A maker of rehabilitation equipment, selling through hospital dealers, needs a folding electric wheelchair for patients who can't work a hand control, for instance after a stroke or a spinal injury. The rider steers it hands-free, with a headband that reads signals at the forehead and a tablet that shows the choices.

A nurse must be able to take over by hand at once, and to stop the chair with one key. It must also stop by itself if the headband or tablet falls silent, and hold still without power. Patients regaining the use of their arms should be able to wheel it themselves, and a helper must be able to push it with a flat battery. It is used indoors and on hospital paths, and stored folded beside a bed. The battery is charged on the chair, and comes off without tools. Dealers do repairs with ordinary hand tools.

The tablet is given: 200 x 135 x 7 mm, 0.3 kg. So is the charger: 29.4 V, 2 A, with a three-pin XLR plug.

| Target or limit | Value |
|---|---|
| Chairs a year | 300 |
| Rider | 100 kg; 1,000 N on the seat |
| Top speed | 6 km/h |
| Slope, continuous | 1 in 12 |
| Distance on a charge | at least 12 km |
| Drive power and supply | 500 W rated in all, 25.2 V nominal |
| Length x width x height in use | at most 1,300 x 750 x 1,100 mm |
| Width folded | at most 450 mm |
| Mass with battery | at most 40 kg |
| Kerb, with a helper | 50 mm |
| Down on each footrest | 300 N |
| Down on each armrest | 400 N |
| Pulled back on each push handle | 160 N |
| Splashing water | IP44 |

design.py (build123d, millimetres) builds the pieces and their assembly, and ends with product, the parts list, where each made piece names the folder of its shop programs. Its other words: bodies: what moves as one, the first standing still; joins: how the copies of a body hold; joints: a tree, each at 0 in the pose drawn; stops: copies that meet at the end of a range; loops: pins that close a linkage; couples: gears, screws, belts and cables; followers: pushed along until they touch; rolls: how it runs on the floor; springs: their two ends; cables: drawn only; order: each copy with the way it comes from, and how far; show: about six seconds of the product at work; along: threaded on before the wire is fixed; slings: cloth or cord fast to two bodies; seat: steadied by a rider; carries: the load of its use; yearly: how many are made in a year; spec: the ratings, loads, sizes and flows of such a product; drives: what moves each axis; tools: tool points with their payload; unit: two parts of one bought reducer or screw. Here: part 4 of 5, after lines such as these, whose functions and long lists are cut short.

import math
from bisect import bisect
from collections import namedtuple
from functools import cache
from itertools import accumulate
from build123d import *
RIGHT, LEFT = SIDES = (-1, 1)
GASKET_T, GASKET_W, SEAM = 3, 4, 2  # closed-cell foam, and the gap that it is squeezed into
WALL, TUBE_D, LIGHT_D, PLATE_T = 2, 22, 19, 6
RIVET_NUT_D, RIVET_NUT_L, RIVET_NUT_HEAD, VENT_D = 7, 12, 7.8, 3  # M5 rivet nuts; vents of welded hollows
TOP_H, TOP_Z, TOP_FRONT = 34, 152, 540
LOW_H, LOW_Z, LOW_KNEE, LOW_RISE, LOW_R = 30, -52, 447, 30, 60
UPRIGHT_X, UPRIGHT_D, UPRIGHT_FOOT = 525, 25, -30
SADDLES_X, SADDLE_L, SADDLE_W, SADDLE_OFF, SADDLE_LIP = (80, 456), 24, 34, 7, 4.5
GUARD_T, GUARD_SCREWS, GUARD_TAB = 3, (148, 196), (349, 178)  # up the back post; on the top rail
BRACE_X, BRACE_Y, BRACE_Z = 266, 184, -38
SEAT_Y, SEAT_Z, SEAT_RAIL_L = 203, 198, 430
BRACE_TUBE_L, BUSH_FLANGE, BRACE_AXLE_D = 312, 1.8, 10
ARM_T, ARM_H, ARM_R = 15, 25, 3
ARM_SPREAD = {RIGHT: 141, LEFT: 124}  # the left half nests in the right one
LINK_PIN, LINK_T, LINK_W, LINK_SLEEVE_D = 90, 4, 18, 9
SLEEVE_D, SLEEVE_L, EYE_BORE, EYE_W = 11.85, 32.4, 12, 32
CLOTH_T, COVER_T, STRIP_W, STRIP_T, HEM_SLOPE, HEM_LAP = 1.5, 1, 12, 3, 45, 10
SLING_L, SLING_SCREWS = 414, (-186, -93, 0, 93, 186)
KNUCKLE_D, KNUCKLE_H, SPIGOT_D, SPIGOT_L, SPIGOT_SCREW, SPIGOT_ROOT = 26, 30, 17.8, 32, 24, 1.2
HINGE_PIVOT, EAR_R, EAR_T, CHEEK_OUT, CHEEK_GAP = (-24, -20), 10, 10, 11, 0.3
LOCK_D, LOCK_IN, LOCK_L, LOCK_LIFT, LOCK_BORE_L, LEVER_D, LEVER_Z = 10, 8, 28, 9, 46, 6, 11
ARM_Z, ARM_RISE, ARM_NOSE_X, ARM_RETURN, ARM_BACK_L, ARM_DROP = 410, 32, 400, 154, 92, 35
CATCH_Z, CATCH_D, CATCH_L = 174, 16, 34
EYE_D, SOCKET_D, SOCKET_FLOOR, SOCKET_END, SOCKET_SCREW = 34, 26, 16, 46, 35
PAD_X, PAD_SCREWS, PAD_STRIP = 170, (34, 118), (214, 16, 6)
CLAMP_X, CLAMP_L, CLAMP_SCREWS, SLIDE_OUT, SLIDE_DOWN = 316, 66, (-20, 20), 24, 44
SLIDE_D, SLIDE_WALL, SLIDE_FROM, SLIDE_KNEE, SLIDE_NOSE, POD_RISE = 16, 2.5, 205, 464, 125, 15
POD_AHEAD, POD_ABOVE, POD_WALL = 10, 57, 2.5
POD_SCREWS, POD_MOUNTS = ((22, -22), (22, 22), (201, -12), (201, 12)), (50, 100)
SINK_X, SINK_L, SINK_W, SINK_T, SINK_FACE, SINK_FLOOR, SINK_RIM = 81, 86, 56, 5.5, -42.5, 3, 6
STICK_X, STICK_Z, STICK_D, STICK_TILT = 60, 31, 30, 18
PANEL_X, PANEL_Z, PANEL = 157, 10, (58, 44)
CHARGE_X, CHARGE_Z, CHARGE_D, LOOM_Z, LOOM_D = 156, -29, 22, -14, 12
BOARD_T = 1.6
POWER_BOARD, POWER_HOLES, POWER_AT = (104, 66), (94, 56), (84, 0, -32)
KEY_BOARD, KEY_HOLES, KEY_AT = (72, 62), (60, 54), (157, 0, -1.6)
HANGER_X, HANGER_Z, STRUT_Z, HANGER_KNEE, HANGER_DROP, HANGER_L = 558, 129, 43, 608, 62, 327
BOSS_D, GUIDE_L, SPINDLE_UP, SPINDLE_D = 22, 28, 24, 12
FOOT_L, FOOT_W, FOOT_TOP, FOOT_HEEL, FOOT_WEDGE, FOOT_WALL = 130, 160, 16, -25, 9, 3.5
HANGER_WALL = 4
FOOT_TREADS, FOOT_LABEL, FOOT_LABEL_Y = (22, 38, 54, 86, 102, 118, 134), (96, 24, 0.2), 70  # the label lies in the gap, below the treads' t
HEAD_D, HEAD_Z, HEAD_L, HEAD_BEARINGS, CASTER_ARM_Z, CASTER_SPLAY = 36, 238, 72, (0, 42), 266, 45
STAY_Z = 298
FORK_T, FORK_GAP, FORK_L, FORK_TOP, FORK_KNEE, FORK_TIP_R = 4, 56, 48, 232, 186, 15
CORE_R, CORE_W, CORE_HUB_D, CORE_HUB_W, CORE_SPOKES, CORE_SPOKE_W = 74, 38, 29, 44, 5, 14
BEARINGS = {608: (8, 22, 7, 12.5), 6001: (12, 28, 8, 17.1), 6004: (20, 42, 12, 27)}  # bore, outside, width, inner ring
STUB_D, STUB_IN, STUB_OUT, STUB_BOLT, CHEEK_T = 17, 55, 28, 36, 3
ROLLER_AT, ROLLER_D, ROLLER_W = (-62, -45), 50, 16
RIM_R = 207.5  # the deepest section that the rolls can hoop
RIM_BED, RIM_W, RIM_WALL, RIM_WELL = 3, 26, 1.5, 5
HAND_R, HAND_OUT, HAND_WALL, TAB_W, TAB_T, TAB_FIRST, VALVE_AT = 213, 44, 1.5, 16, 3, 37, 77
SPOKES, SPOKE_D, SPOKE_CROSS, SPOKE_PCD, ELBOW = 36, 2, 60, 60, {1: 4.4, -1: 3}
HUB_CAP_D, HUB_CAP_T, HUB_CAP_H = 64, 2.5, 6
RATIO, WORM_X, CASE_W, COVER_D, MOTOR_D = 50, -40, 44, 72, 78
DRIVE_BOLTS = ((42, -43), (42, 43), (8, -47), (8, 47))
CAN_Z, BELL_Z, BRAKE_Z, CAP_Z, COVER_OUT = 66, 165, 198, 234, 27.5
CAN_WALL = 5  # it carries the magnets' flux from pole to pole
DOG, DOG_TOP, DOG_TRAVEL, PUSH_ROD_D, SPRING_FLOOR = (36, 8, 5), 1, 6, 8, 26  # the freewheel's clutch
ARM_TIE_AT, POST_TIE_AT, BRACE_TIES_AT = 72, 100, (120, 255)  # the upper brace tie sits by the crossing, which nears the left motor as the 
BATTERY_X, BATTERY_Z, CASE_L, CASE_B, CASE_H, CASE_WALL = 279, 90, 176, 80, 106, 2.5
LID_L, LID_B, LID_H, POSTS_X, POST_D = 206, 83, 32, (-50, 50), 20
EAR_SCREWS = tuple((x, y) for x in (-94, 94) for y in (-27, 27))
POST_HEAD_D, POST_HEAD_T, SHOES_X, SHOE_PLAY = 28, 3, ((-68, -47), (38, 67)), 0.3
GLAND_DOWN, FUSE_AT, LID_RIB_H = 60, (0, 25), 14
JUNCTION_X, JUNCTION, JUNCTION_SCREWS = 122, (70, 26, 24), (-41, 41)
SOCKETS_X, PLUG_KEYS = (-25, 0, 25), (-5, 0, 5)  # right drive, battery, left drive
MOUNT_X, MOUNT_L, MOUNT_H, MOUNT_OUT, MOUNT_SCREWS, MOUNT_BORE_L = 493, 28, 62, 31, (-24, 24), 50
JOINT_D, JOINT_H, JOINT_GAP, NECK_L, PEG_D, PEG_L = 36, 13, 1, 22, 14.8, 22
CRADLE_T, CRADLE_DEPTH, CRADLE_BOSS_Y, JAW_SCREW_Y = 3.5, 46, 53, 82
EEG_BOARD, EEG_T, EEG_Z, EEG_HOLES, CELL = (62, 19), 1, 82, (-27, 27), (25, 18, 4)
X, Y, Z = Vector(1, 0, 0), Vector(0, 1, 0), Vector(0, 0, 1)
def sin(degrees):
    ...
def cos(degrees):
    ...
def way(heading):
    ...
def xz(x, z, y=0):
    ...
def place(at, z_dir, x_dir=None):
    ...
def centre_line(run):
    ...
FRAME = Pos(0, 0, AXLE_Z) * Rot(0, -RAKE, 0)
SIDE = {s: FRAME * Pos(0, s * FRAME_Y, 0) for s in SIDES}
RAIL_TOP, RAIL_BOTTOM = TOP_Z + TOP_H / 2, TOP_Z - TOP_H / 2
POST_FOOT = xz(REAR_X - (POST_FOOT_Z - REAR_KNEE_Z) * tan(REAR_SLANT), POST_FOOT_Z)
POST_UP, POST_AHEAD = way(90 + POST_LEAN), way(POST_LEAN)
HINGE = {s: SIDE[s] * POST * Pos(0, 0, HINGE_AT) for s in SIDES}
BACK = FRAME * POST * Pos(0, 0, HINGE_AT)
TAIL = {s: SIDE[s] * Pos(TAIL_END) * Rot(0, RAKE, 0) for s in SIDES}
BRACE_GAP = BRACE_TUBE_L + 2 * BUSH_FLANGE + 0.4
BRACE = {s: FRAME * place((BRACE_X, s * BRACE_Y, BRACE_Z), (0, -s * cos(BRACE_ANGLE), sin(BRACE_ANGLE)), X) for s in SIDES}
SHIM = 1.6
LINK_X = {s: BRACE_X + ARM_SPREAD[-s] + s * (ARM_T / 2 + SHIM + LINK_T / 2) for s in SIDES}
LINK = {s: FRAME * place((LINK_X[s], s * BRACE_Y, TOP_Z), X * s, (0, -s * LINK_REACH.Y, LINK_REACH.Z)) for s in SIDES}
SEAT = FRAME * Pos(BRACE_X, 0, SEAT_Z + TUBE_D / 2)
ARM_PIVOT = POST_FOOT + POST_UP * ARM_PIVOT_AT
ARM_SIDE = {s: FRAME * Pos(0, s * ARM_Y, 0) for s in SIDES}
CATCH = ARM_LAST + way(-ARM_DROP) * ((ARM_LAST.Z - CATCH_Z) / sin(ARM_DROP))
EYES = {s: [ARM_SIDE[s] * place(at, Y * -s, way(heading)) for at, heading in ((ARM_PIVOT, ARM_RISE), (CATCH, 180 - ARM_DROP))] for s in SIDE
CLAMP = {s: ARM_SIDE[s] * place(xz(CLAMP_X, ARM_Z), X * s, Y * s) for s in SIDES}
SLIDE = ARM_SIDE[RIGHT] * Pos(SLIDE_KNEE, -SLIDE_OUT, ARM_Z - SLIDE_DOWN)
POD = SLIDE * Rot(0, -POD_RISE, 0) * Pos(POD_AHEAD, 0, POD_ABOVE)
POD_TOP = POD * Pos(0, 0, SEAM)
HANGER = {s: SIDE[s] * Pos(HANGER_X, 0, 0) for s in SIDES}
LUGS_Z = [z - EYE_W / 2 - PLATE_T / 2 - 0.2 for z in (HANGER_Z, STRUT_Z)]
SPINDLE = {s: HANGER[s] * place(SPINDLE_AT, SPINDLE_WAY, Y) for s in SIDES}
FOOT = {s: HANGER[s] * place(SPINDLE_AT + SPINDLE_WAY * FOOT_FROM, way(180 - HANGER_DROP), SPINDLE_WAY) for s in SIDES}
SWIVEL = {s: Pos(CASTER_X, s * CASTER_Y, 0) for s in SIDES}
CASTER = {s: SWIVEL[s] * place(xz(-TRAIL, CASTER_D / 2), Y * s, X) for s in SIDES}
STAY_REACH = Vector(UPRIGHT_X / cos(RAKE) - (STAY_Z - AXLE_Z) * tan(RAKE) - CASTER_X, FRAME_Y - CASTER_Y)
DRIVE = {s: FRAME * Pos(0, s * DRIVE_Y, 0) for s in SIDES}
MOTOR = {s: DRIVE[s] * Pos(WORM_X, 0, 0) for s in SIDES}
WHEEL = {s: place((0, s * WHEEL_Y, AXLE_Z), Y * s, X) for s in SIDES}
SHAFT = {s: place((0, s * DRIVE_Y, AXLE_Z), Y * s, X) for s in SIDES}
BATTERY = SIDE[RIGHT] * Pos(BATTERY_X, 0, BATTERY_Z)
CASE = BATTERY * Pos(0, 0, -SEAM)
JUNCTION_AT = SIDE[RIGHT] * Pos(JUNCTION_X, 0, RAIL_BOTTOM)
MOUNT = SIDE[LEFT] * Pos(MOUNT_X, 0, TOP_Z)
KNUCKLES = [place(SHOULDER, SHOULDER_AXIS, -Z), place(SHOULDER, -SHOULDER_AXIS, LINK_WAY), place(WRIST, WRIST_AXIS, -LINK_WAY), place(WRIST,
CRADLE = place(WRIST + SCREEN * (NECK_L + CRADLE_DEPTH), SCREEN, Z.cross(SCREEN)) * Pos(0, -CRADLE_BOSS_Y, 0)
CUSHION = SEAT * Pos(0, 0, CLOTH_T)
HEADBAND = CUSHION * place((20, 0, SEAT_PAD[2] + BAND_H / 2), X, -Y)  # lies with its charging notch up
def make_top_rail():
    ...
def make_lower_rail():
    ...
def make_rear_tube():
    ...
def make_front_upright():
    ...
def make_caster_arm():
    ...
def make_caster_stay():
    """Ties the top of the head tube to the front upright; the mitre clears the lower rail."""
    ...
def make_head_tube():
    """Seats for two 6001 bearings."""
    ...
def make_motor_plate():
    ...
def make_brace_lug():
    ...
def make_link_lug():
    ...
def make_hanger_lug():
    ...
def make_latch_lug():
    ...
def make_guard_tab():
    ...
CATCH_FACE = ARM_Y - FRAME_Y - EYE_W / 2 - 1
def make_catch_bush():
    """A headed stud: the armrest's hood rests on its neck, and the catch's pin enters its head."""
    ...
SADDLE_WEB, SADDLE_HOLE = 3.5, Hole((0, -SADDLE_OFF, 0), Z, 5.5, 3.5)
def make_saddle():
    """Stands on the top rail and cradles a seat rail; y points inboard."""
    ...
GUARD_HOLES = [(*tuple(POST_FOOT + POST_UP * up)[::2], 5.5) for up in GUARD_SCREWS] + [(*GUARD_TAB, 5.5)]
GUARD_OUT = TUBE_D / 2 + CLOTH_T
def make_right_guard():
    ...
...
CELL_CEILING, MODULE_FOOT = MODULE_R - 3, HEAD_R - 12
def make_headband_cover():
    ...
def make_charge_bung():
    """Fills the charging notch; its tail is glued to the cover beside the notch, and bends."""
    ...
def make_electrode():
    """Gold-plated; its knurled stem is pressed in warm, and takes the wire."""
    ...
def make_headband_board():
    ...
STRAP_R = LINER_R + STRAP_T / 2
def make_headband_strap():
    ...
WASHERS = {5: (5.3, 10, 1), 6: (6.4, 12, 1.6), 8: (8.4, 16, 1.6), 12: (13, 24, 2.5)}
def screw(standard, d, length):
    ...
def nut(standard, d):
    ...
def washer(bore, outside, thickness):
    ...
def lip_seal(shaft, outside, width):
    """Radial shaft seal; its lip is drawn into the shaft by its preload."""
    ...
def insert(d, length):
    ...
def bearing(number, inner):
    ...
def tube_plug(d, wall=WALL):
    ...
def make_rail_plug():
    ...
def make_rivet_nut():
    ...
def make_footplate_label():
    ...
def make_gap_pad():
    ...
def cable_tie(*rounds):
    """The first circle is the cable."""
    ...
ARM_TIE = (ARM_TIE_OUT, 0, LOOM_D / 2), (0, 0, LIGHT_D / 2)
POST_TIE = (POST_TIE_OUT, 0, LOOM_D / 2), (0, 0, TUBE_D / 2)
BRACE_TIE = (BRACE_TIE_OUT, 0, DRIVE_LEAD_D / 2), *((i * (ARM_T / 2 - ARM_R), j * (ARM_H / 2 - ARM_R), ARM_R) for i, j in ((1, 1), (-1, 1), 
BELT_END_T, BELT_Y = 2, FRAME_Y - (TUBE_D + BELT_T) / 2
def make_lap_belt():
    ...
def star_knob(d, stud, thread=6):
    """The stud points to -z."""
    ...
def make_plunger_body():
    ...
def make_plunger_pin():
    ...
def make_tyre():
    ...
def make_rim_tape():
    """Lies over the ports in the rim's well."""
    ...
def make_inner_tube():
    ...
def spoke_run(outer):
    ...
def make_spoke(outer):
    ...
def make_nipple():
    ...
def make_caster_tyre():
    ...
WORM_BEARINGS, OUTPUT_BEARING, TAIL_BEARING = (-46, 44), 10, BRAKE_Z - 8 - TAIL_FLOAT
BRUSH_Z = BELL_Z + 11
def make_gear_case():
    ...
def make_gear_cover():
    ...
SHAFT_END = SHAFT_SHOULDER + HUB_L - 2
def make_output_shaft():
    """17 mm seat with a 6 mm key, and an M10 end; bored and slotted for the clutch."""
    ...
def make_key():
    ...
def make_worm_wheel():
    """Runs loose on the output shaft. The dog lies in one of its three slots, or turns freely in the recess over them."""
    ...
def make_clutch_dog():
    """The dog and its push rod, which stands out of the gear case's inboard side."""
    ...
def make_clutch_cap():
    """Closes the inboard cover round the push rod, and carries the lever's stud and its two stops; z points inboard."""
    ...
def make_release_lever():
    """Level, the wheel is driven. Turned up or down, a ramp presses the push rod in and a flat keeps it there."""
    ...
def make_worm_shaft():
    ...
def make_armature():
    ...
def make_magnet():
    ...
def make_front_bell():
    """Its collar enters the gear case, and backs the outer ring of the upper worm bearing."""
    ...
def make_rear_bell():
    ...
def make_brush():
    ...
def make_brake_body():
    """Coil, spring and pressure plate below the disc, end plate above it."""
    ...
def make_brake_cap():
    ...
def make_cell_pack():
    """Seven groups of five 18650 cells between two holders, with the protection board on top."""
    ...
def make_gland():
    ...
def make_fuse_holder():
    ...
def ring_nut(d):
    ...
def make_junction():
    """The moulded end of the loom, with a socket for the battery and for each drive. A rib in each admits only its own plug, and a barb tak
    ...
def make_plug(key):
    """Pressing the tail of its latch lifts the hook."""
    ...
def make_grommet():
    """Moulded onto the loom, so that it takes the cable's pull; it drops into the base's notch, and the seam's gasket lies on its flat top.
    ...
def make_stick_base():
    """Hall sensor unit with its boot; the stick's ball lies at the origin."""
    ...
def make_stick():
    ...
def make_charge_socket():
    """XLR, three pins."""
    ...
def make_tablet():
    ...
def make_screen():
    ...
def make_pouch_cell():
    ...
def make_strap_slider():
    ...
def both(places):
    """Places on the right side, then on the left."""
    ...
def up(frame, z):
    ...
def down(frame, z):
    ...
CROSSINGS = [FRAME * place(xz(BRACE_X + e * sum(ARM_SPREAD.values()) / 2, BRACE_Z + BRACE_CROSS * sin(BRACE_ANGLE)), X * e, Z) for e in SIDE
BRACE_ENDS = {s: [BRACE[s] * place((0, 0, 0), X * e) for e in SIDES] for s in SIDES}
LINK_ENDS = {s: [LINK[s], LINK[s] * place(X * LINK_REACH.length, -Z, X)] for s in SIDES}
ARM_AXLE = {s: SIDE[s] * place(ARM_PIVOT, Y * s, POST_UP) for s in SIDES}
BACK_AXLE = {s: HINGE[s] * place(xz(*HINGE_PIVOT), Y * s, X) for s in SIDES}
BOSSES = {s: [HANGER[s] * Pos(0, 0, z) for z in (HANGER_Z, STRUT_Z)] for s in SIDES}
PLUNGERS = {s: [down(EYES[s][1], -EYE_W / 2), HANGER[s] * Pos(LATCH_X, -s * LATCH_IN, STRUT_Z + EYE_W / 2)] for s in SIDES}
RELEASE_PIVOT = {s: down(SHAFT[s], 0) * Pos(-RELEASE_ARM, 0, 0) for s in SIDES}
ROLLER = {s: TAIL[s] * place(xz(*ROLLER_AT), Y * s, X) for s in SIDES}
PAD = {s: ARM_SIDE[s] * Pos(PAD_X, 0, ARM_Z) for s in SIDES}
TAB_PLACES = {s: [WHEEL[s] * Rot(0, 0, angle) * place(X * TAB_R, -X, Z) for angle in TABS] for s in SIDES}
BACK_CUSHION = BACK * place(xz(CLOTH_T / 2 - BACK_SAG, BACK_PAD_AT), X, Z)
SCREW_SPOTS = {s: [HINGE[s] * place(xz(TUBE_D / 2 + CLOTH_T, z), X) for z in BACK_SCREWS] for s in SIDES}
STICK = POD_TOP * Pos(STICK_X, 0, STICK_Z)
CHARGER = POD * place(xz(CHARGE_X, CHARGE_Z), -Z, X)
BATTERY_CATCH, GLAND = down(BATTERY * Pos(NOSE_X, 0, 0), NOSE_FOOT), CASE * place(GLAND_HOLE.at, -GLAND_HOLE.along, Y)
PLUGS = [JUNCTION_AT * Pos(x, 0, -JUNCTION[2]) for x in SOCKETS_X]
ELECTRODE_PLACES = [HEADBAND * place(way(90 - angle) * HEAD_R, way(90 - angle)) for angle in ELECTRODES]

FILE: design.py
SLIDE_ENDS = place(SLIDE_TUBE.start, -X), place(way(POD_RISE) * SLIDE_NOSE, way(POD_RISE))
HANGER_END = {s: HANGER[s] * place(centre_line(HANGER_TUBE) @ 1, way(-HANGER_DROP)) for s in SIDES}
NUT_SIDE = WASHERS[8][2] + SLEEVE_L / 2
STUD = 12
SADDLE_SPOTS = {s: [SIDE[s] * Pos(x, 0, RAIL_TOP) for x in SADDLES_X] for s in SIDES}
GUARD_SPOTS = {s: [SIDE[s] * place(xz(x, z), Y * s, X) for x, z, _ in GUARD_HOLES[:2]] for s in SIDES}
BELT = FRAME * Pos(POST_FOOT + POST_UP * GUARD_SCREWS[0])
SLING_SPOTS = {s: [SEAT * Pos(x, -s * SEAT_Y, 0) for x in SLING_SCREWS] for s in SIDES}
JUNCTION_SPOTS = [down(JUNCTION_AT * Pos(x, 0, 0), 0) for x in JUNCTION_SCREWS]
ARM_TIE_PLACE = ARM_SIDE[RIGHT] * place(ARM_PIVOT + way(ARM_RISE) * ARM_TIE_AT, way(ARM_RISE), way(ARM_RISE + 90))
BRACE_TIE_PLACES = [BRACE[RIGHT] * place(xz(-ARM_SPREAD[RIGHT], at), Z, -X) for at in BRACE_TIES_AT]
POST_TIE_PLACE = SIDE[RIGHT] * place(POST_FOOT + POST_UP * POST_TIE_AT, POST_UP, Y)


def spoke_places(s, outer):
    return [WHEEL[s] * place(k.hub, k.elbow, (k.along.X, k.along.Y, 0)) for k in LACING if k.outer == outer]


if __name__ == "__main__":
    assembly = Compound(children=[
        *[p * make_rear_tube() for p in both(lambda s: SIDE[s])],  # Rear tube
        *[p * make_top_rail() for p in both(lambda s: SIDE[s])],  # Top rail
        *[p * make_lower_rail() for p in both(lambda s: SIDE[s])],  # Lower rail
        *[p * make_front_upright() for p in both(lambda s: SIDE[s] * Pos(UPRIGHT_X, 0, 0))],  # Front upright
        *[p * make_caster_arm() for p in both(lambda s: SWIVEL[s] * place(Z * CASTER_ARM_Z, Z * -s, (-cos(CASTER_SPLAY), -s * sin(CASTER_SPLAY), 0)))],  # Caster arm
        *[p * make_caster_stay() for p in both(lambda s: SWIVEL[s] * place(Z * STAY_Z, Z * -s, (STAY_REACH.X, s * STAY_REACH.Y, 0)))],  # Caster stay
        *[p * make_head_tube() for p in both(lambda s: up(SWIVEL[s], HEAD_Z))],  # Head tube
        *[p * make_motor_plate() for p in both(lambda s: SIDE[s] * Plane.XZ.location)],  # Motor plate
        *[p * make_brace_lug() for p in both(lambda s: [SIDE[s] * place(xz(BRACE_X + e * (BRACE_GAP + PLATE_T) / 2, LOW_Z), X * -s, Y * -s) for e in SIDES])],  # Brace lug
        *[p * make_link_lug() for p in both(lambda s: SIDE[s] * place(xz(LINK_X[s] + s * (LINK_T / 2 + SHIM + PLATE_T / 2), TOP_Z), X * -s, Y * -s))],  # Link lug
        *[p * make_hanger_lug() for p in both(lambda s: up(HANGER[s], LUGS_Z[0]))],  # Hanger lug
        *[p * make_latch_lug() for p in both(lambda s: HANGER[s] * place(Z * LUGS_Z[1], Z * -s, X))],  # Latch lug
        *[p * make_guard_tab() for p in both(lambda s: SIDE[s] * place(xz(*GUARD_TAB), -Y, X))],  # Guard tab
        *[p * make_catch_bush() for p in both(lambda s: SIDE[s] * place(CATCH + Y * (s * (CATCH_FACE - CATCH_L)), Y * s, Z))],  # Catch bush
        *[p * make_rail_plug() for p in both(lambda s: SIDE[s] * place(xz(TOP_FRONT, TOP_Z), X, Y))],  # Rail plug

        *[p * tube_plug(UPRIGHT_D) for p in both(lambda s: SIDE[s] * place(xz(UPRIGHT_X, UPRIGHT_FOOT), -Z))],  # Upright plug
        *[p * make_saddle() for p in both(lambda s: [SIDE[s] * place((x, -s * SADDLE_OFF, RAIL_TOP), Z, X * -s) for x in SADDLES_X])],  # Saddle
        *[p * make_rivet_nut() for p in both(lambda s: SADDLE_SPOTS[s])],  # Saddle nut
        *[up(p, SADDLE_WEB) * screw("ISO7380", 5, 16) for p in both(lambda s: SADDLE_SPOTS[s])],  # Saddle screw
        SIDE[RIGHT] * place(Y * -GUARD_OUT, -Y, X) * make_right_guard(),  # Right guard-1
        SIDE[LEFT] * place(Y * GUARD_OUT, -Y, X) * make_left_guard(),  # Left guard-1
        *[up(p, GUARD_OUT + GUARD_T) * screw("ISO7380", 5, 40) for p in both(lambda s: GUARD_SPOTS[s])],  # Guard screw
        *[p * nut("ISO7040", 5) for p in both(lambda s: [down(spot, -TUBE_D / 2 - grip) for spot, grip in zip(GUARD_SPOTS[s], (BELT_END_T, 0))])],  # Post nut
        *[p * screw("ISO7380", 5, 30) for p in both(lambda s: SIDE[s] * place(xz(*GUARD_TAB, s * (GUARD_OUT + GUARD_T)), Y * s))],  # Guard bolt
        *[p * nut("ISO7040", 5) for p in both(lambda s: SIDE[s] * place(xz(*GUARD_TAB, -s * PLATE_T / 2), Y * -s, X))],  # Guard nut

        *[p * make_brace_tube() for p in both(lambda s: BRACE[s])],  # Brace tube
        *[p * make_brace_arm() for p in both(lambda s: [BRACE[s] * Pos(e * ARM_SPREAD[s], 0, 0) for e in SIDES])],  # Brace arm
        *[p * make_seat_rail() for p in both(lambda s: FRAME * Pos(BRACE_X, -s * SEAT_Y, SEAT_Z))],  # Seat rail
        *[p * tube_plug(TUBE_D) for p in both(lambda s: [FRAME * place((BRACE_X + e * SEAT_RAIL_L / 2, -s * SEAT_Y, SEAT_Z), X * e) for e in SIDES])],  # Seat rail plug
        *[p * make_brace_bush() for p in both(lambda s: [down(end, BRACE_TUBE_L / 2) for end in BRACE_ENDS[s]])],  # Brace bush
        *[p * make_brace_axle() for p in both(lambda s: up(BRACE_ENDS[s][1], -BRACE_GAP / 2))],  # Brace axle
        *[p * screw("ISO4762", 6, 20) for p in both(lambda s: [up(end, BRACE_GAP / 2 + PLATE_T) for end in BRACE_ENDS[s]])],  # Axle screw
        *[up(p, -SLEEVE_L / 2) * make_pivot_sleeve() for p in CROSSINGS],  # Cross sleeve
        *[up(p, -1) * washer(12.2, 24, 2) for p in CROSSINGS],  # Cross shim
        *[q * washer(*WASHERS[8]) for p in CROSSINGS for q in (up(p, SLEEVE_L / 2), down(p, -SLEEVE_L / 2))],  # Cross washer
        *[up(p, NUT_SIDE) * screw("ISO4762", 8, 45) for p in CROSSINGS],  # Cross bolt
        *[down(p, -NUT_SIDE) * nut("ISO7040", 8) for p in CROSSINGS],  # Cross nut
        *[p * make_guide_link() for p in both(lambda s: LINK[s])],  # Guide link
        *[p * washer(*WASHERS[6]) for p in both(lambda s: [up(end, LINK_T / 2) for end in LINK_ENDS[s]])],  # Link shim
        *[p * make_link_sleeve() for p in both(lambda s: up(LINK_ENDS[s][1], LINK_T / 2 + SHIM))],  # Link sleeve
        *[p * screw("ISO4017", 6, 20) for p in both(lambda s: down(LINK_ENDS[s][0], -LINK_T / 2 - 0.2))],  # Lug bolt
        *[p * screw("ISO4017", 6, 30) for p in both(lambda s: down(LINK_ENDS[s][1], -LINK_T / 2 - 0.2))],  # Link bolt
        *[p * nut("ISO7040", 6) for p in both(lambda s: [up(end, LINK_T / 2 + SHIM + grip) for end, grip in zip(LINK_ENDS[s], (PLATE_T, ARM_T))])],  # Link nut
        SEAT * make_seat_sling(),  # Seat sling-1
        *[p * make_sling_strip() for p in both(lambda s: SEAT * Pos(0, -s * SEAT_Y, CLOTH_T))],  # Sling strip
        *[p * make_rivet_nut() for p in both(lambda s: SLING_SPOTS[s])],  # Sling nut
        *[up(p, STRIP_TOP) * screw("ISO7380", 5, 20) for p in both(lambda s: SLING_SPOTS[s])],  # Sling screw
        CUSHION * make_seat_foam(),  # Seat foam-1
        CUSHION * make_seat_cover(),  # Seat cover-1

        *[p * make_lower_knuckle() for p in both(lambda s: HINGE[s])],  # Lower knuckle
        *[p * make_upper_knuckle() for p in both(lambda s: HINGE[s])],  # Upper knuckle
        *[p * screw("ISO7380", 5, 16) for p in both(lambda s: HINGE[s] * place(xz(TUBE_D / 2, -KNUCKLE_H - SPIGOT_SCREW), X))],  # Post screw
        *[p * screw("ISO7380", 5, 16) for p in both(lambda s: HINGE[s] * place(xz(TUBE_D / 2, KNUCKLE_H + SPIGOT_SCREW), X))],  # Cane screw
        *[p * screw("ISO7380", 6, 30) for p in both(lambda s: up(BACK_AXLE[s], CHEEK_OUT))],  # Hinge bolt
        *[p * nut("ISO7040", 6) for p in both(lambda s: down(BACK_AXLE[s], -CHEEK_OUT))],  # Hinge nut
        *[p * make_lock_pin() for p in both(lambda s: up(HINGE[s], -LOCK_IN))],  # Lock pin
        *[p * make_lock_spring() for p in both(lambda s: up(HINGE[s], LOCK_L - LOCK_IN))],  # Lock spring
        *[p * make_lock_lever() for p in both(lambda s: HINGE[s])],  # Lock lever
        *[p * make_cane() for p in both(lambda s: HINGE[s])],  # Cane
        *[p * make_grip() for p in both(lambda s: HINGE[s] * place(HANDLE_END, -Y, -HANDLE_WAY))],  # Grip
        BACK * make_back_sling(),  # Back sling-1
        BACK_CUSHION * make_back_foam(),  # Back foam-1
        BACK_CUSHION * make_back_cover(),  # Back cover-1
        *[p * washer(*WASHERS[5]) for p in both(lambda s: SCREW_SPOTS[s])],  # Back washer
        *[up(p, -CLOTH_T) * make_rivet_nut() for p in both(lambda s: SCREW_SPOTS[s])],  # Back nut
        *[up(p, WASHERS[5][2]) * screw("ISO7380", 5, 16) for p in both(lambda s: SCREW_SPOTS[s])],  # Back screw
        BELT * make_lap_belt(),  # Lap belt-1

        *[p * make_gear_case() for p in both(lambda s: DRIVE[s])],  # Gear case
        *[p * make_gear_cover() for p in both(lambda s: [SHAFT[s], down(SHAFT[s], 0)])],  # Gear cover
        *[p * bearing(6004, False) for p in both(lambda s: [up(SHAFT[s], OUTPUT_BEARING), down(SHAFT[s], -OUTPUT_BEARING)])],  # Output bearing outer
        *[p * bearing(6004, True) for p in both(lambda s: [up(SHAFT[s], OUTPUT_BEARING), down(SHAFT[s], -OUTPUT_BEARING)])],  # Output bearing inner
        *[p * lip_seal(20, 30, 5) for p in both(lambda s: up(SHAFT[s], 22.5))],  # Output seal
        *[p * make_clutch_cap() for p in both(lambda s: down(SHAFT[s], 0))],  # Clutch cap
        *[p * make_output_shaft() for p in both(lambda s: SHAFT[s])],  # Output shaft
        *[p * make_worm_wheel() for p in both(lambda s: SHAFT[s])],  # Worm wheel
        *[p * make_clutch_dog() for p in both(lambda s: SHAFT[s])],  # Clutch dog
        *[p * washer(PUSH_ROD_D - 2.4, PUSH_ROD_D - 0.4, SPRING_FLOOR - DOG_TOP) for p in both(lambda s: up(SHAFT[s], DOG_TOP))],  # Clutch spring
        *[p * make_worm_shaft() for p in both(lambda s: MOTOR[s])],  # Worm shaft
        *[p * bearing(6001, False) for p in both(lambda s: [up(MOTOR[s], z) for z in WORM_BEARINGS])],  # Worm bearing outer
        *[p * bearing(6001, True) for p in both(lambda s: [up(MOTOR[s], z) for z in WORM_BEARINGS])],  # Worm bearing inner
        *[p * make_front_bell() for p in both(lambda s: MOTOR[s])],  # Front bell
        *[p * lip_seal(12, 22, 4) for p in both(lambda s: up(MOTOR[s], 58.5))],  # Input seal
        *[p * washer(MOTOR_D - 2 * CAN_WALL, MOTOR_D, BELL_Z - CAN_Z) for p in both(lambda s: up(MOTOR[s], CAN_Z))],  # Motor can
        *[p * make_magnet() for p in both(lambda s: [MOTOR[s] * Rot(0, 0, e * 90) for e in SIDES])],  # Motor magnet
        *[p * make_armature() for p in both(lambda s: MOTOR[s])],  # Armature
        *[p * washer(12, 24, 20) for p in both(lambda s: up(MOTOR[s], BRUSH_Z - 12))],  # Commutator
        *[p * make_brush() for p in both(lambda s: [MOTOR[s], MOTOR[s] * Rot(0, 0, 180)])],  # Brush
        *[p * make_rear_bell() for p in both(lambda s: MOTOR[s])],  # Rear bell
        *[p * bearing(608, False) for p in both(lambda s: up(MOTOR[s], TAIL_BEARING))],  # Tail bearing outer
        *[p * bearing(608, True) for p in both(lambda s: up(MOTOR[s], TAIL_BEARING))],  # Tail bearing inner
        *[p * make_brake_body() for p in both(lambda s: MOTOR[s])],  # Brake body
        *[p * washer(8, 48, 4) for p in both(lambda s: up(MOTOR[s], BRAKE_Z + 20.2))],  # Brake disc
        *[p * make_brake_cap() for p in both(lambda s: MOTOR[s])],  # Brake cap
        *[p * make_release_lever() for p in both(lambda s: RELEASE_PIVOT[s])],  # Release lever
        *[p * screw("ISO4762", 6, 60) for p in both(lambda s: [SIDE[s] * place(xz(x, z, s * PLATE_T / 2), Y * s) for x, z in DRIVE_BOLTS])],  # Drive bolt
        *[p * nut("ISO7040", 6) for p in both(lambda s: [DRIVE[s] * place(xz(x, z, -s * CASE_W / 2), Y * -s, X) for x, z in DRIVE_BOLTS])],  # Drive nut

        *[p * make_key() for p in both(lambda s: SHAFT[s])],  # Key
        *[p * make_hub() for p in both(lambda s: WHEEL[s])],  # Hub
        *[p * make_rim() for p in both(lambda s: WHEEL[s])],  # Rim
        *[p * make_spoke(1) for p in both(lambda s: spoke_places(s, 1))],  # Outer spoke
        *[p * make_spoke(-1) for p in both(lambda s: spoke_places(s, -1))],  # Inner spoke
        *[p * make_nipple() for p in both(lambda s: [WHEEL[s] * place(k.seat, k.along) for k in LACING])],  # Nipple
        *[p * make_rim_tape() for p in both(lambda s: WHEEL[s])],  # Rim tape
        *[p * make_inner_tube() for p in both(lambda s: WHEEL[s])],  # Inner tube
        *[p * make_tyre() for p in both(lambda s: WHEEL[s])],  # Tyre
        *[p * make_hand_rim() for p in both(lambda s: up(WHEEL[s], HAND_OUT))],  # Hand rim
        *[p * make_rim_tab() for p in both(lambda s: TAB_PLACES[s])],  # Rim tab
        *[down(p, TAB_R - RIM_R - RIM_BED) * screw("ISO7380", 5, 14) for p in both(lambda s: TAB_PLACES[s])],  # Tab screw
        *[up(p, TAB_T) * nut("ISO7040", 5) for p in both(lambda s: TAB_PLACES[s])],  # Tab nut
        *[p * make_hub_cap() for p in both(lambda s: up(WHEEL[s], HUB_NOSE))],  # Hub cap
        *[p * nut("ISO7040", 10) for p in both(lambda s: up(WHEEL[s], HUB_NOSE + HUB_CAP_T))],  # Hub nut

        *[p * bearing(6001, False) for p in both(lambda s: [up(SWIVEL[s], HEAD_Z + z) for z in HEAD_BEARINGS])],  # Head bearing outer
        *[p * bearing(6001, True) for p in both(lambda s: [up(SWIVEL[s], HEAD_Z + z) for z in HEAD_BEARINGS])],  # Head bearing inner
        *[p * make_stem_spacer() for p in both(lambda s: up(SWIVEL[s], HEAD_Z + BEARINGS[6001][2]))],  # Stem spacer
        *[p * make_caster_stem() for p in both(lambda s: up(SWIVEL[s], FORK_TOP))],  # Caster stem
        *[p * nut("ISO7040", 10) for p in both(lambda s: up(SWIVEL[s], FORK_TOP + STEM_SEAT))],  # Stem nut
        *[p * tube_plug(HEAD_D, (HEAD_D - BEARINGS[6001][1]) / 2) for p in both(lambda s: up(SWIVEL[s], HEAD_Z + HEAD_L))],  # Head cap
        *[p * make_caster_fork() for p in both(lambda s: SWIVEL[s])],  # Caster fork
        *[p * nut("ISO7040", 12) for p in both(lambda s: down(SWIVEL[s], FORK_TOP - FORK_T))],  # Crown nut
        *[p * make_caster_wheel() for p in both(lambda s: CASTER[s])],  # Caster wheel
        *[p * make_caster_tyre() for p in both(lambda s: CASTER[s])],  # Caster tyre
        *[p * bearing(608, False) for p in both(lambda s: [down(CASTER[s], CORE_HUB_W / 2), up(CASTER[s], -CORE_HUB_W / 2)])],  # Wheel bearing outer
        *[p * bearing(608, True) for p in both(lambda s: [down(CASTER[s], CORE_HUB_W / 2), up(CASTER[s], -CORE_HUB_W / 2)])],  # Wheel bearing inner
        *[p * make_hub_spacer() for p in both(lambda s: up(CASTER[s], BEARINGS[608][2] - CORE_HUB_W / 2))],  # Hub spacer
        *[p * make_fork_spacer() for p in both(lambda s: [down(CASTER[s], FORK_GAP / 2), up(CASTER[s], -FORK_GAP / 2)])],  # Fork spacer
        *[p * screw("ISO7380", 8, 75) for p in both(lambda s: up(CASTER[s], FORK_GAP / 2 + FORK_T))],  # Caster axle
        *[p * nut("ISO7040", 8) for p in both(lambda s: down(CASTER[s], -FORK_GAP / 2 - FORK_T))],  # Caster nut

        *[p * make_tip_stub() for p in both(lambda s: TAIL[s])],  # Tip stub
        *[p * tube_plug(STUB_D) for p in both(lambda s: TAIL[s] * place(X * -STUB_OUT, -X))],  # Stub plug
        *[p * make_tip_cheek() for p in both(lambda s: [TAIL[s] * place(Y * (e * (STUB_D + CHEEK_T) / 2), -Y, X) for e in SIDES])],  # Tip cheek
        *[p * make_tip_roller() for p in both(lambda s: up(ROLLER[s], -ROLLER_W / 2))],  # Tip roller
        *[p * screw("ISO7380", 6, 30) for p in both(lambda s: up(ROLLER[s], STUB_D / 2 + CHEEK_T))],  # Roller bolt
        *[p * nut("ISO7040", 6) for p in both(lambda s: down(ROLLER[s], -STUB_D / 2 - CHEEK_T))],  # Roller nut
        *[p * screw("ISO7380", 5, 30) for p in both(lambda s: TAIL[s] * Pos(STUB_BOLT, 0, TUBE_D / 2))],  # Stub bolt
        *[p * nut("ISO7040", 5) for p in both(lambda s: down(TAIL[s] * Pos(STUB_BOLT, 0, 0), -TUBE_D / 2))],  # Stub nut

        *[p * make_hanger_tube() for p in both(lambda s: HANGER[s])],  # Hanger tube
        *[p * make_hanger_strut() for p in both(lambda s: up(HANGER[s], STRUT_Z))],  # Hanger strut
        *[p * make_guide_boss() for p in both(lambda s: up(BOSSES[s][0], -GUIDE_L / 2))],  # Guide boss
        *[p * make_hanger_boss() for p in both(lambda s: [up(BOSSES[s][1], -EYE_W / 2), up(PLUNGERS[s][1], -EYE_W)])],  # Hanger boss
        *[p * make_pivot_sleeve() for p in both(lambda s: [up(boss, -SLEEVE_L / 2) for boss in BOSSES[s]])],  # Hanger sleeve
        *[p * washer(*WASHERS[8]) for p in both(lambda s: [up(boss, SLEEVE_L / 2) for boss in BOSSES[s]])],  # Hanger washer
        *[p * screw("ISO4017", 8, 50) for p in both(lambda s: [up(BOSSES[s][0], NUT_SIDE), down(BOSSES[s][1], -SLEEVE_L / 2 - PLATE_T)])],  # Hanger bolt
        *[p * nut("ISO7040", 8) for p in both(lambda s: [down(BOSSES[s][0], -SLEEVE_L / 2 - PLATE_T), up(BOSSES[s][1], NUT_SIDE)])],  # Hanger nut
        *[p * make_plunger_body() for p in both(lambda s: PLUNGERS[s][1])],  # Latch body
        *[p * make_plunger_pin() for p in both(lambda s: PLUNGERS[s][1])],  # Latch pin
        *[p * make_footplate_spindle() for p in both(lambda s: SPINDLE[s])],  # Footplate spindle
        *[p * washer(*WASHERS[12]) for p in both(lambda s: up(SPINDLE[s], LIGHT_D / 2))],  # Footplate shim
        FOOT[RIGHT] * make_right_footplate(),  # Right footplate-1
        FOOT[LEFT] * make_left_footplate(),  # Left footplate-1
        *[p * make_footplate_label() for p in both(lambda s: FOOT[s] * Pos(FOOT_L / 2, -s * FOOT_LABEL_Y, FOOT_TOP))],  # Footplate label
        *[p * tube_plug(LIGHT_D, HANGER_WALL) for p in both(lambda s: HANGER_END[s])],  # Hanger plug
        *[p * washer(*WASHERS[12][:2], 0.5) for p in both(lambda s: up(SPINDLE[s], SPINDLE_END - 0.6))],  # Wave washer
        *[p * washer(6.6, 22, 2) for p in both(lambda s: up(SPINDLE[s], SPINDLE_END))],  # Spindle washer
        *[p * screw("ISO7380", 6, 12) for p in both(lambda s: up(SPINDLE[s], SPINDLE_END + 2))],  # Spindle screw

        *[p * make_arm_tube() for p in both(lambda s: ARM_SIDE[s])],  # Arm tube
        *[p * make_arm_eye() for p in both(lambda s: EYES[s][0])],  # Arm eye
        EYES[RIGHT][1] * make_right_catch_eye(),  # Right catch eye-1
        EYES[LEFT][1] * make_left_catch_eye(),  # Left catch eye-1
        *[p * Pos(SOCKET_SCREW, 0, SOCKET_D / 2) * screw("TAPPING", 3.5, 13) for p in both(lambda s: EYES[s])],  # Eye screw
        *[p * make_pivot_saddle() for p in both(lambda s: ARM_AXLE[s])],  # Pivot saddle
        *[p * make_pivot_sleeve() for p in both(lambda s: up(ARM_AXLE[s], SADDLE_FACE))],  # Arm sleeve
        *[p * washer(*WASHERS[8]) for p in both(lambda s: down(ARM_AXLE[s], -TUBE_D / 2))],  # Arm washer
        *[p * screw("ISO7380", 8, 80) for p in both(lambda s: up(ARM_AXLE[s], SADDLE_FACE + SLEEVE_L))],  # Arm bolt
        *[p * nut("ISO7040", 8) for p in both(lambda s: down(ARM_AXLE[s], -TUBE_D / 2 - WASHERS[8][2]))],  # Arm nut
        *[p * make_plunger_body() for p in both(lambda s: PLUNGERS[s][0])],  # Catch body
        *[p * make_plunger_pin() for p in both(lambda s: PLUNGERS[s][0])],  # Catch pin
        *[p * make_arm_pad() for p in both(lambda s: PAD[s])],  # Arm pad
        *[p * make_pad_strip() for p in both(lambda s: PAD[s])],  # Pad strip
        *[p * screw("ISO7380", 5, 25) for p in both(lambda s: [down(PAD[s] * Pos(x, 0, 0), -LIGHT_D / 2) for x in PAD_SCREWS])],  # Pad screw
        *[p * make_arm_clamp() for p in both(lambda s: CLAMP[s])],  # Arm clamp
        *[p * screw("ISO7380", 5, 25) for p in both(lambda s: [CLAMP[s] * place(xz(-LIGHT_D / 2, z), -X) for z in CLAMP_SCREWS])],  # Clamp screw
        *[p * star_knob(28, STUD) for p in both(lambda s: CLAMP[s] * place((SLIDE_OUT, -SLIDE_DOWN - SLIDE_D / 2 - STUD, 0), -Y))],  # Clamp knob

        SLIDE * make_slide_tube(),  # Slide tube-1
        *[SLIDE * end * tube_plug(SLIDE_D, SLIDE_WALL) for end in SLIDE_ENDS],  # Slide plug
        CLAMP[RIGHT] * place(GUIDE_SCREW.at, -X) * screw("ISO7380", 5, 10),  # Guide screw-1
        POD * make_pod_base(),  # Pod base-1
        up(POD_TOP, -GASKET_T / 2) * make_pod_gasket(),  # Pod gasket-1
        POD_TOP * make_pod_top(),  # Pod top-1
        POD * Pos(SOUND_VENT) * turned((0, 0), (5, 0), (5, 0.3), (0, 0.3)),  # Sound vent-1
        POD * make_pod_sink(),  # Pod sink-1
        *[POD * Pos(x, y, SINK_FACE + SINK_FLOOR) * screw("ISO7380", 4, 8) for x, y in SINK_SPOTS],  # Sink screw
        POD * Pos(GAP_PAD_X, 0, SINK_TOP) * make_gap_pad(),  # Gap pad-1
        *[down(POD * Pos(x, 0, 0), MOUNT_FACE - SLIDE_D) * screw("ISO7380", 5, 25) for x in POD_MOUNTS],  # Pod bolt
        *[down(POD * Pos(x, y, 0), SCREW_SEAT) * screw("TAPPING", 2.9, 9.5) for x, y in POD_SCREWS],  # Pod screw
        POD * Pos(POWER_AT) * make_power_board(),  # Power board-1
        *[POD * Pos(x, y, POWER_AT[2] + BOARD_T) * screw("TAPPING", 2.9, 8) for x, y in corners(POWER_HOLES, POWER_AT)],  # Power board screw
        POD_TOP * Pos(KEY_AT) * make_interface_board(),  # Interface board-1
        *[down(POD_TOP * Pos(x, y, 0), KEY_AT[2]) * screw("TAPPING", 2.2, 6.5) for x, y in corners(KEY_HOLES, KEY_AT)],  # Interface screw
        POD_TOP * Pos(PANEL_X, 0, PANEL_Z - POD_WALL) * make_keypad(),  # Keypad-1
        STICK * make_stick_base(),  # Joystick base-1
        STICK * make_stick(),  # Joystick lever-1
        down(STICK, -3) * ring_nut(STICK_D),  # Joystick nut-1
        CHARGER * make_charge_socket(),  # Charge socket-1
        down(CHARGER, -3) * ring_nut(CHARGE_D),  # Socket nut-1
        POD * make_grommet(),  # Grommet-1

        CASE * make_battery_case(),  # Battery case-1
        up(CASE, GASKET_T / 2) * make_lid_gasket(),  # Lid gasket-1
        BATTERY * make_battery_lid(),  # Battery lid-1
        up(CASE, FLOOR_Z) * make_cell_pack(),  # Cell pack-1
        *[down(CASE * Pos(x, y, 0), -EAR_T_CASE) * screw("TAPPING", 3.5, 13) for x, y in EAR_SCREWS],  # Lid screw
        *[BATTERY * Pos(x, 0, LID_H + SHOE_PLAY) * make_battery_post() for x in POSTS_X],  # Battery post
        *[BATTERY * Pos(x, 0, RAIL_TOP - BATTERY_Z) * screw("ISO7380", 6, 45) for x in POSTS_X],  # Battery bolt
        BATTERY_CATCH * make_plunger_body(),  # Battery catch body-1
        BATTERY_CATCH * make_plunger_pin(),  # Battery catch pin-1
        GLAND * make_gland(),  # Gland-1
        down(GLAND, -CASE_WALL) * ring_nut(16),  # Gland nut-1
        BATTERY * Pos(*FUSE_AT, LID_H) * make_fuse_holder(),  # Fuse holder-1
        down(BATTERY * Pos(FUSE_AT), LID_H - CASE_WALL) * ring_nut(16),  # Fuse nut-1
        JUNCTION_AT * make_junction(),  # Junction-1
        *[p * make_rivet_nut() for p in JUNCTION_SPOTS],  # Junction nut
        *[up(p, 3) * screw("ISO7380", 5, 16) for p in JUNCTION_SPOTS],  # Junction screw
        PLUGS[0] * make_plug(PLUG_KEYS[0]),  # Right drive plug-1
        PLUGS[1] * make_plug(PLUG_KEYS[1]),  # Battery plug-1
        PLUGS[2] * make_plug(PLUG_KEYS[2]),  # Left drive plug-1
        ARM_TIE_PLACE * cable_tie(*ARM_TIE),  # Loom tie-1
        *[p * cable_tie(*BRACE_TIE) for p in BRACE_TIE_PLACES],  # Lead tie
        POST_TIE_PLACE * cable_tie(*POST_TIE),  # Post tie-1

        MOUNT * make_outer_jaw(),  # Outer jaw-1
        MOUNT * make_inner_jaw(),  # Inner jaw-1
        *[MOUNT * place((0, -JAW_BACK, z), -Y) * screw("ISO4762", 6, 30) for z in MOUNT_SCREWS],  # Jaw screw

        MOUNT * place(MOUNT_KNOB.at + Y * (MOUNT_OUT + LIGHT_D / 2 + STUD - JAW_OUT), Y) * star_knob(28, STUD),  # Post knob-1
        STAND * make_tablet_post(),  # Tablet post-1
        TABLET_LINK * make_tablet_link(),  # Tablet link-1
        *[p * make_tablet_knuckle() for p in KNUCKLES],  # Tablet knuckle
        *[p * Pos(PEG_SCREW, 0, d / 2) * screw("ISO7380", 4, 12) for p, d in zip(KNUCKLES, (LIGHT_D, LIGHT_D, LIGHT_D, CRADLE_BOSS_D + 0.1))],  # Peg screw
        *[p * make_friction_washer() for p in KNUCKLES[::2]],  # Friction washer
        *[up(p, JOINT_H) * star_knob(32, 28) for p in KNUCKLES[::2]],  # Joint knob
        *[up(p, JOINT_H - NUT_RECESS) * nut("ISO4032", 6) for p in KNUCKLES[1::2]],  # Joint nut
        CRADLE * make_cradle(),  # Cradle-1
        CRADLE * make_top_jaw(),  # Top jaw-1
        down(CRADLE * Pos(0, JAW_SCREW_Y, 0), -JAW_BOSS) * insert(4, 6),  # Cradle insert-1
        down(CRADLE * Pos(0, JAW_SCREW_Y, 0), -JAW_BOSS - JAW_T) * star_knob(18, 9, 4),  # Jaw knob-1
        CRADLE * make_tablet(),  # Tablet-1
        CRADLE * make_screen(),  # Screen-1

        HEADBAND * make_headband_liner(),  # Headband liner-1
        HEADBAND * make_headband_cover(),  # Headband cover-1
        HEADBAND * make_charge_bung(),  # Charge bung-1
        *[p * make_electrode() for p in ELECTRODE_PLACES],  # Electrode
        up(HEADBAND, EEG_Z) * make_headband_board(),  # Headband board-1
        *[down(HEADBAND * Pos(x, 0, 0), BAND_SCREW_Z) * screw("TAPPING", 2.2, 9.5) for x in EEG_HOLES],  # Headband screw
        up(HEADBAND, CELL_CEILING) * make_pouch_cell(),  # Pouch cell-1
        HEADBAND * make_headband_strap(),  # Headband strap-1
        HEADBAND * Pos(-STRAP_R, 0, -5) * make_strap_slider(),  # Strap slider-1
    ])


# ---------------------------------------------------------------- product

SILVER, BLACK, SATIN, ZINC = "#c9ccd0 paint", "#1b1c1e paint", "#222326 plastic", "zinc steel"
T6, NYLON, S235, S355 = "aluminium 6061-T6", "PA6-GF30", "mild steel S235", "structural steel S355"
GEARMOTOR = "wheelchair gear motor 24 V 250 W 3200 rpm with 50:1 worm gearbox, freewheel dog clutch and 2.9 N m power-off brake"
PLUNGER, JOYSTICK, HARNESS = "spring index plunger, plain 12 mm body for bonding, pin 7 mm", "Hall joystick 3.3 V, two opposed channels an axis, spring-centred, with sealing boot", "wheelchair harness junction with latching, differently keyed 40 A plugs"
TABLET_NAME, TYRE_NAME = "8 inch tablet with its battery and radio", "pneumatic tyre 22 x 1.75 (44-457) with inner tube"
PLUG_NAMES = "Right drive plug", "Battery plug", "Left drive plug"
SIDE_NAME = {RIGHT: "right", LEFT: "left"}


def made(material, finish, *names, **more):
    return {name: {"folder": name.lower().replace(" ", "_"), "material": material, "finish": finish, **more} for name in names}


def bought(what, *names, **more):
    return {name: {"bought": what, **more} for name in names}


def part_of(unit, name, material, finish, grams, **more):
    return bought(unit, name, material=material, finish=finish, grams=grams, **more)


def thread(male, d, pitch, z_from, z_to):
    return [{"male": male, "d": d, "pitch": pitch, "from": [0, 0, z_from], "to": [0, 0, z_to]}]


def spoke_thread(outer):
    line = centre_line(spoke_run(outer))
    return [{"male": True, "d": SPOKE_D, "pitch": 0.45, "from": line @ 1, "to": line @ 1 - (line % 1) * 13}]


PIECES = {
    **made(T6, SILVER, "Rear tube", "Lower rail", "Cane", "Arm tube"),
    **made(T6, SILVER, "Top rail", "Front upright", "Caster arm", "Caster stay", "Head tube", "Motor plate", "Brace lug", "Link lug", "Hanger lug", "Latch lug", "Guard tab", "Catch bush", "Battery post"),
    **made(T6, BLACK, "Brace tube", "Brace arm", "Seat rail", "Rim tab", "Outer jaw", "Inner jaw", "Tablet link", "Hand rim"),
    **made("aluminium 6063-T6", BLACK, "Rim", "Arm clamp", "Top jaw"),
    **made("aluminium 6063-T6", "black anodised aluminium", "Pod sink"),
    **made(T6, "aluminium", "Hub", "Pad strip"),
    **made("cast steel", "#a9acb0 paint", "Lower knuckle", "Upper knuckle"),
    # The aluminium castings come from the foundry heat-treated to T6.
    **made("aluminium A356", BLACK, "Tablet knuckle", "Arm eye", "Right catch eye", "Left catch eye", "Pivot saddle"),
    **made(S235, BLACK, "Tip stub", "Tip cheek", "Sling strip", "Tablet post"),
    **made(S355, BLACK, "Caster fork", "Slide tube", "Lock lever"),
    **made("alloy steel 25CrMo4", SILVER, "Hanger tube", "Hanger strut", "Guide boss", "Hanger boss"),  # hardened and tempered after welding, then reamed
    **made(S235, ZINC, "Guide link"),
    **made("steel C45", ZINC, "Brace axle", "Lock pin"),
    **made("alloy steel 42CrMo4", ZINC, "Caster stem", "Footplate spindle"),  # bar sold quenched and tempered
    **made("free-cutting steel 11SMnPb30", ZINC, "Stem spacer", "Hub spacer", "Fork spacer", "Link sleeve"),
    **made("free-cutting steel 11SMnPb30", ZINC, "Cross sleeve", "Hanger sleeve", "Arm sleeve", folder="pivot_sleeve"),
    **made("free-cutting steel 11SMnPb30", "chrome", "Hub cap"),
    **made("stainless steel 304", "stainless steel", "Lock spring"),
    **made("brass C360", "gold", "Electrode"),
    **made("acetal (POM)", SATIN, "Brace bush", "Tip roller"),
    **made("cork", "#2a2a2a plastic", "Friction washer"),
    **made(NYLON, SATIN, "Saddle", "Right footplate", "Left footplate", "Caster wheel"),
    **made("PP", "#2b2c30 plastic", "Right guard", "Left guard"),
    **made("ABS V0", SATIN, "Battery case", "Battery lid"),
    **made("PC-ABS", SATIN, "Pod top", "Pod base", "Cradle"),
    **made("PC-ABS", "#55585e plastic", "Headband liner", "Headband cover"),
    **made("silicone", "#6a6d72 plastic", "Keypad"),
    **made("rubber NBR", "black rubber", "Charge bung"),
    **made("rubber EPDM", "black rubber", "Grip"),
    **made("foam", SATIN, "Arm pad", "Seat foam", "Back foam", "Lid gasket"),
    **made("foam", "#c4c6c8 plastic", "Pod gasket"),
    **made("fabric", "#17181a plastic", "Seat sling", "Back sling", "Seat cover", "Back cover"),
    **made("fabric", "#75787e plastic", "Headband strap"),
    **made("FR4", "green plastic", "Power board", "Interface board", "Headband board"),
    **part_of(GEARMOTOR, "Gear case", "aluminium A380", "aluminium", 620),
    **part_of(GEARMOTOR, "Gear cover", "aluminium A380", "aluminium", 70),
    **part_of(GEARMOTOR, "Output bearing outer", "bearing steel 100Cr6", "steel", 48),
    **part_of(GEARMOTOR, "Output bearing inner", "bearing steel 100Cr6", "steel", 21),
    **part_of(GEARMOTOR, "Output seal", "rubber NBR", "black rubber", 4),
    **part_of(GEARMOTOR, "Clutch cap", "aluminium A380", "aluminium", 18),
    **part_of(GEARMOTOR, "Clutch dog", "case-hardening steel 16MnCr5", "steel", 24),
    **part_of(GEARMOTOR, "Clutch spring", "spring steel", "steel", 1),
    **part_of(GEARMOTOR, "Output shaft", "alloy steel 42CrMo4", "steel", 350, threads=thread(True, 10, 1.5, SHAFT_END + 18, SHAFT_END)),
    **part_of(GEARMOTOR, "Worm wheel", "phosphor bronze", "brass", 350),
    **part_of(GEARMOTOR, "Worm shaft", "case-hardening steel 16MnCr5", "steel", 270),
    **part_of(GEARMOTOR, "Worm bearing outer", "bearing steel 100Cr6", "steel", 15),
    **part_of(GEARMOTOR, "Worm bearing inner", "bearing steel 100Cr6", "steel", 7),
    **part_of(GEARMOTOR, "Front bell", "aluminium A380", "aluminium", 70),
    **part_of(GEARMOTOR, "Input seal", "rubber NBR", "black rubber", 2),
    **part_of(GEARMOTOR, "Motor can", S235, "#26282c paint", 890),
    **part_of(GEARMOTOR, "Motor magnet", "ferrite", "dark grey paint", 130),
    **part_of(GEARMOTOR, "Armature", "electrical steel M400-50A", "copper", 900),
    **part_of(GEARMOTOR, "Commutator", "copper", "copper", 40),
    **part_of(GEARMOTOR, "Brush", "carbon", "dark grey paint", 4),
    **part_of(GEARMOTOR, "Rear bell", "aluminium A380", "#26282c paint", 130),
    **part_of(GEARMOTOR, "Tail bearing outer", "bearing steel 100Cr6", "steel", 8),
    **part_of(GEARMOTOR, "Tail bearing inner", "bearing steel 100Cr6", "steel", 4),
    **part_of(GEARMOTOR, "Brake body", S235, ZINC, 400),
    **part_of(GEARMOTOR, "Brake disc", "bakelite", "brown paint", 20),
    **part_of(GEARMOTOR, "Brake cap", "ABS", "#4a4c4f plastic", 25),
    **part_of(GEARMOTOR, "Release lever", "aluminium A380", "aluminium", 36),
    **bought(PLUNGER, "Catch body", "Latch body", "Battery catch body", material="stainless steel 303", finish="stainless steel", grams=16),
    **bought(PLUNGER, "Catch pin", "Latch pin", "Battery catch pin", material="stainless steel 303", finish="stainless steel", grams=20),
    **part_of(JOYSTICK, "Joystick base", NYLON, "black rubber", 40, threads=thread(True, STICK_D, 1.5, -12, 0)),
    **part_of(JOYSTICK, "Joystick lever", NYLON, SATIN, 18),
    **part_of(HARNESS, "Junction", "PA6 V0", SATIN, 330),
    **bought(HARNESS, *PLUG_NAMES, material="PA6 V0", finish=SATIN, grams=60),
    **part_of(TABLET_NAME, "Tablet", "aluminium 6063-T6", "#8c8f96 paint", 260),
    **part_of(TABLET_NAME, "Screen", "glass", "#a8698a paint", 40),
    **part_of(TYRE_NAME, "Tyre", "rubber NR", "black rubber", 720),
    **part_of(TYRE_NAME, "Inner tube", "rubber", "black rubber", 170),
    **part_of("self-adhesive cloth rim tape", "Rim tape", "fabric", "black rubber", 15),
    **part_of("self-adhesive laminated warning label 96 x 24, printed: turn up before getting on or off", "Footplate label", "PET", "#f2c200 plastic", 0.6),
    **part_of("solid caster tyre 8 x 2", "Caster tyre", "rubber", "black rubber", 560),
    **part_of("spoke 2 x 200, elbow out", "Outer spoke", "stainless steel 304", "stainless steel", 5, flexible=True, threads=spoke_thread(1)),
    **part_of("spoke 2 x 200, elbow in", "Inner spoke", "stainless steel 304", "stainless steel", 5, flexible=True, threads=spoke_thread(-1)),
    **part_of("spoke nipple 14G", "Nipple", "brass C360", "chrome", 1, threads=thread(False, SPOKE_D, 0.45, -11, 2.8)),
    **part_of("parallel key DIN 6885 A 6 x 6 x 45", "Key", "steel C45", "steel", 12),
    **part_of("lithium-ion pack 7S5P 25.2 V 17.5 Ah with 40 A protection board and thermistor", "Cell pack", "steel DC01", "#2f62b0 plastic", 1900),
    **part_of("lithium pouch cell 3.7 V 150 mAh with protection and thermistor", "Pouch cell", "aluminium 1050-H14", "aluminium", 4),
    **part_of("sealed panel fuse holder M16 with 30 A time-lag fuse", "Fuse holder", "PA6 V0", SATIN, 14, threads=thread(True, 16, 1.5, -10, 0)),
    **part_of("sealed XLR charging socket, 3 pins, 24 V 5 A, M22", "Charge socket", "zinc", "chrome", 22, threads=thread(True, CHARGE_D, 1.5, -10, 0)),
    **bought("panel nut M16 x 1.5", "Gland nut", "Fuse nut", material="PA6", finish=SATIN, grams=1, threads=thread(False, 16, 1.5, 0, 3)),
    **part_of("panel nut M22 x 1.5", "Socket nut", "PA6", SATIN, 1, threads=thread(False, CHARGE_D, 1.5, 0, 3)),
    **part_of("panel nut M30 x 1.5", "Joystick nut", "PA6", SATIN, 2, threads=thread(False, STICK_D, 1.5, 0, 3)),
    **part_of("drop-in strain-relief grommet 12 x 16, moulded on the loom", "Grommet", "rubber EPDM", "black rubber", 2),
    **part_of("finned oval tube plug 34 x 22", "Rail plug", "LDPE", SATIN, 4),
    **part_of("finned tube plug 25", "Upright plug", "LDPE", SATIN, 2),
    **part_of("finned tube plug 22", "Seat rail plug", "LDPE", SATIN, 1),
    **part_of("finned tube plug 19", "Hanger plug", "LDPE", SATIN, 1),
    **part_of("finned tube plug 17", "Stub plug", "LDPE", SATIN, 1),
    **part_of("finned tube plug 16", "Slide plug", "LDPE", SATIN, 1),
    **part_of("finned tube plug 36", "Head cap", "LDPE", SATIN, 3),
    **bought("cable tie 4.6 x 160", "Loom tie", "Post tie", "Lead tie", material="PA6", finish=SATIN, grams=1, flexible=True),
    **part_of("wheelchair lap belt 38 wide, 600 to 1200 long, with buckle and bolt-on ends", "Lap belt", "fabric", "#17181a plastic", 150),
    **part_of("insulating thermal gap pad 3 W/m K, 2 thick", "Gap pad", "silicone", "#8fa3c8 plastic", 8),
    **part_of("self-adhesive acoustic vent 10 mm, water-repellent polyester fleece, IPX4", "Sound vent", "PET", "white plastic", 0.1),
    **bought("blind rivet nut M5 x 12, small head", "Saddle nut", "Sling nut", "Back nut", "Junction nut", material="cold-heading steel C10C", finish=ZINC, grams=2, threads=thread(False, 5, 0.8, -5, -RIVET_NUT_L)),
    **part_of("webbing slider 22", "Strap slider", "acetal (POM)", SATIN, 1),
    **part_of("nylon shim 12 x 24 x 2", "Cross shim", "PA6", SATIN, 1),
    **part_of("wave spring washer 13 x 24, light series, 2.5 free, 80 N as fitted", "Wave washer", "stainless spring steel 301", "stainless steel", 1),
    **part_of("large washer ISO 7094 M6", "Spindle washer", S235, "blackened steel", 5),
    **bought("star knob 28 with M6 x 12 stud", "Clamp knob", "Post knob", material="PA6", finish=SATIN, grams=10, threads=thread(True, 6, 1, 0, -STUD)),
    **part_of("star knob 32 with M6 x 28 stud", "Joint knob", "PA6", SATIN, 15, threads=thread(True, 6, 1, 0, -28)),
    **part_of("star knob 18 with M4 x 9 stud", "Jaw knob", "PA6", SATIN, 4, threads=thread(True, 4, 0.7, 0, -9)),
    **bought("BEARING 6001", "Head bearing outer", "Head bearing inner"),
    **bought("BEARING 608", "Wheel bearing outer", "Wheel bearing inner"),
    **bought("GLAND M16", "Gland"),
    # Machine screws that have no locknut are set with thread-locker.
    **bought("TAPPING 3.5x13", "Eye screw", "Lid screw"),
    **bought("TAPPING 2.9x9.5", "Pod screw"),
    **bought("TAPPING 2.9x8", "Power board screw"),
    **bought("TAPPING 2.2x6.5", "Interface screw"),
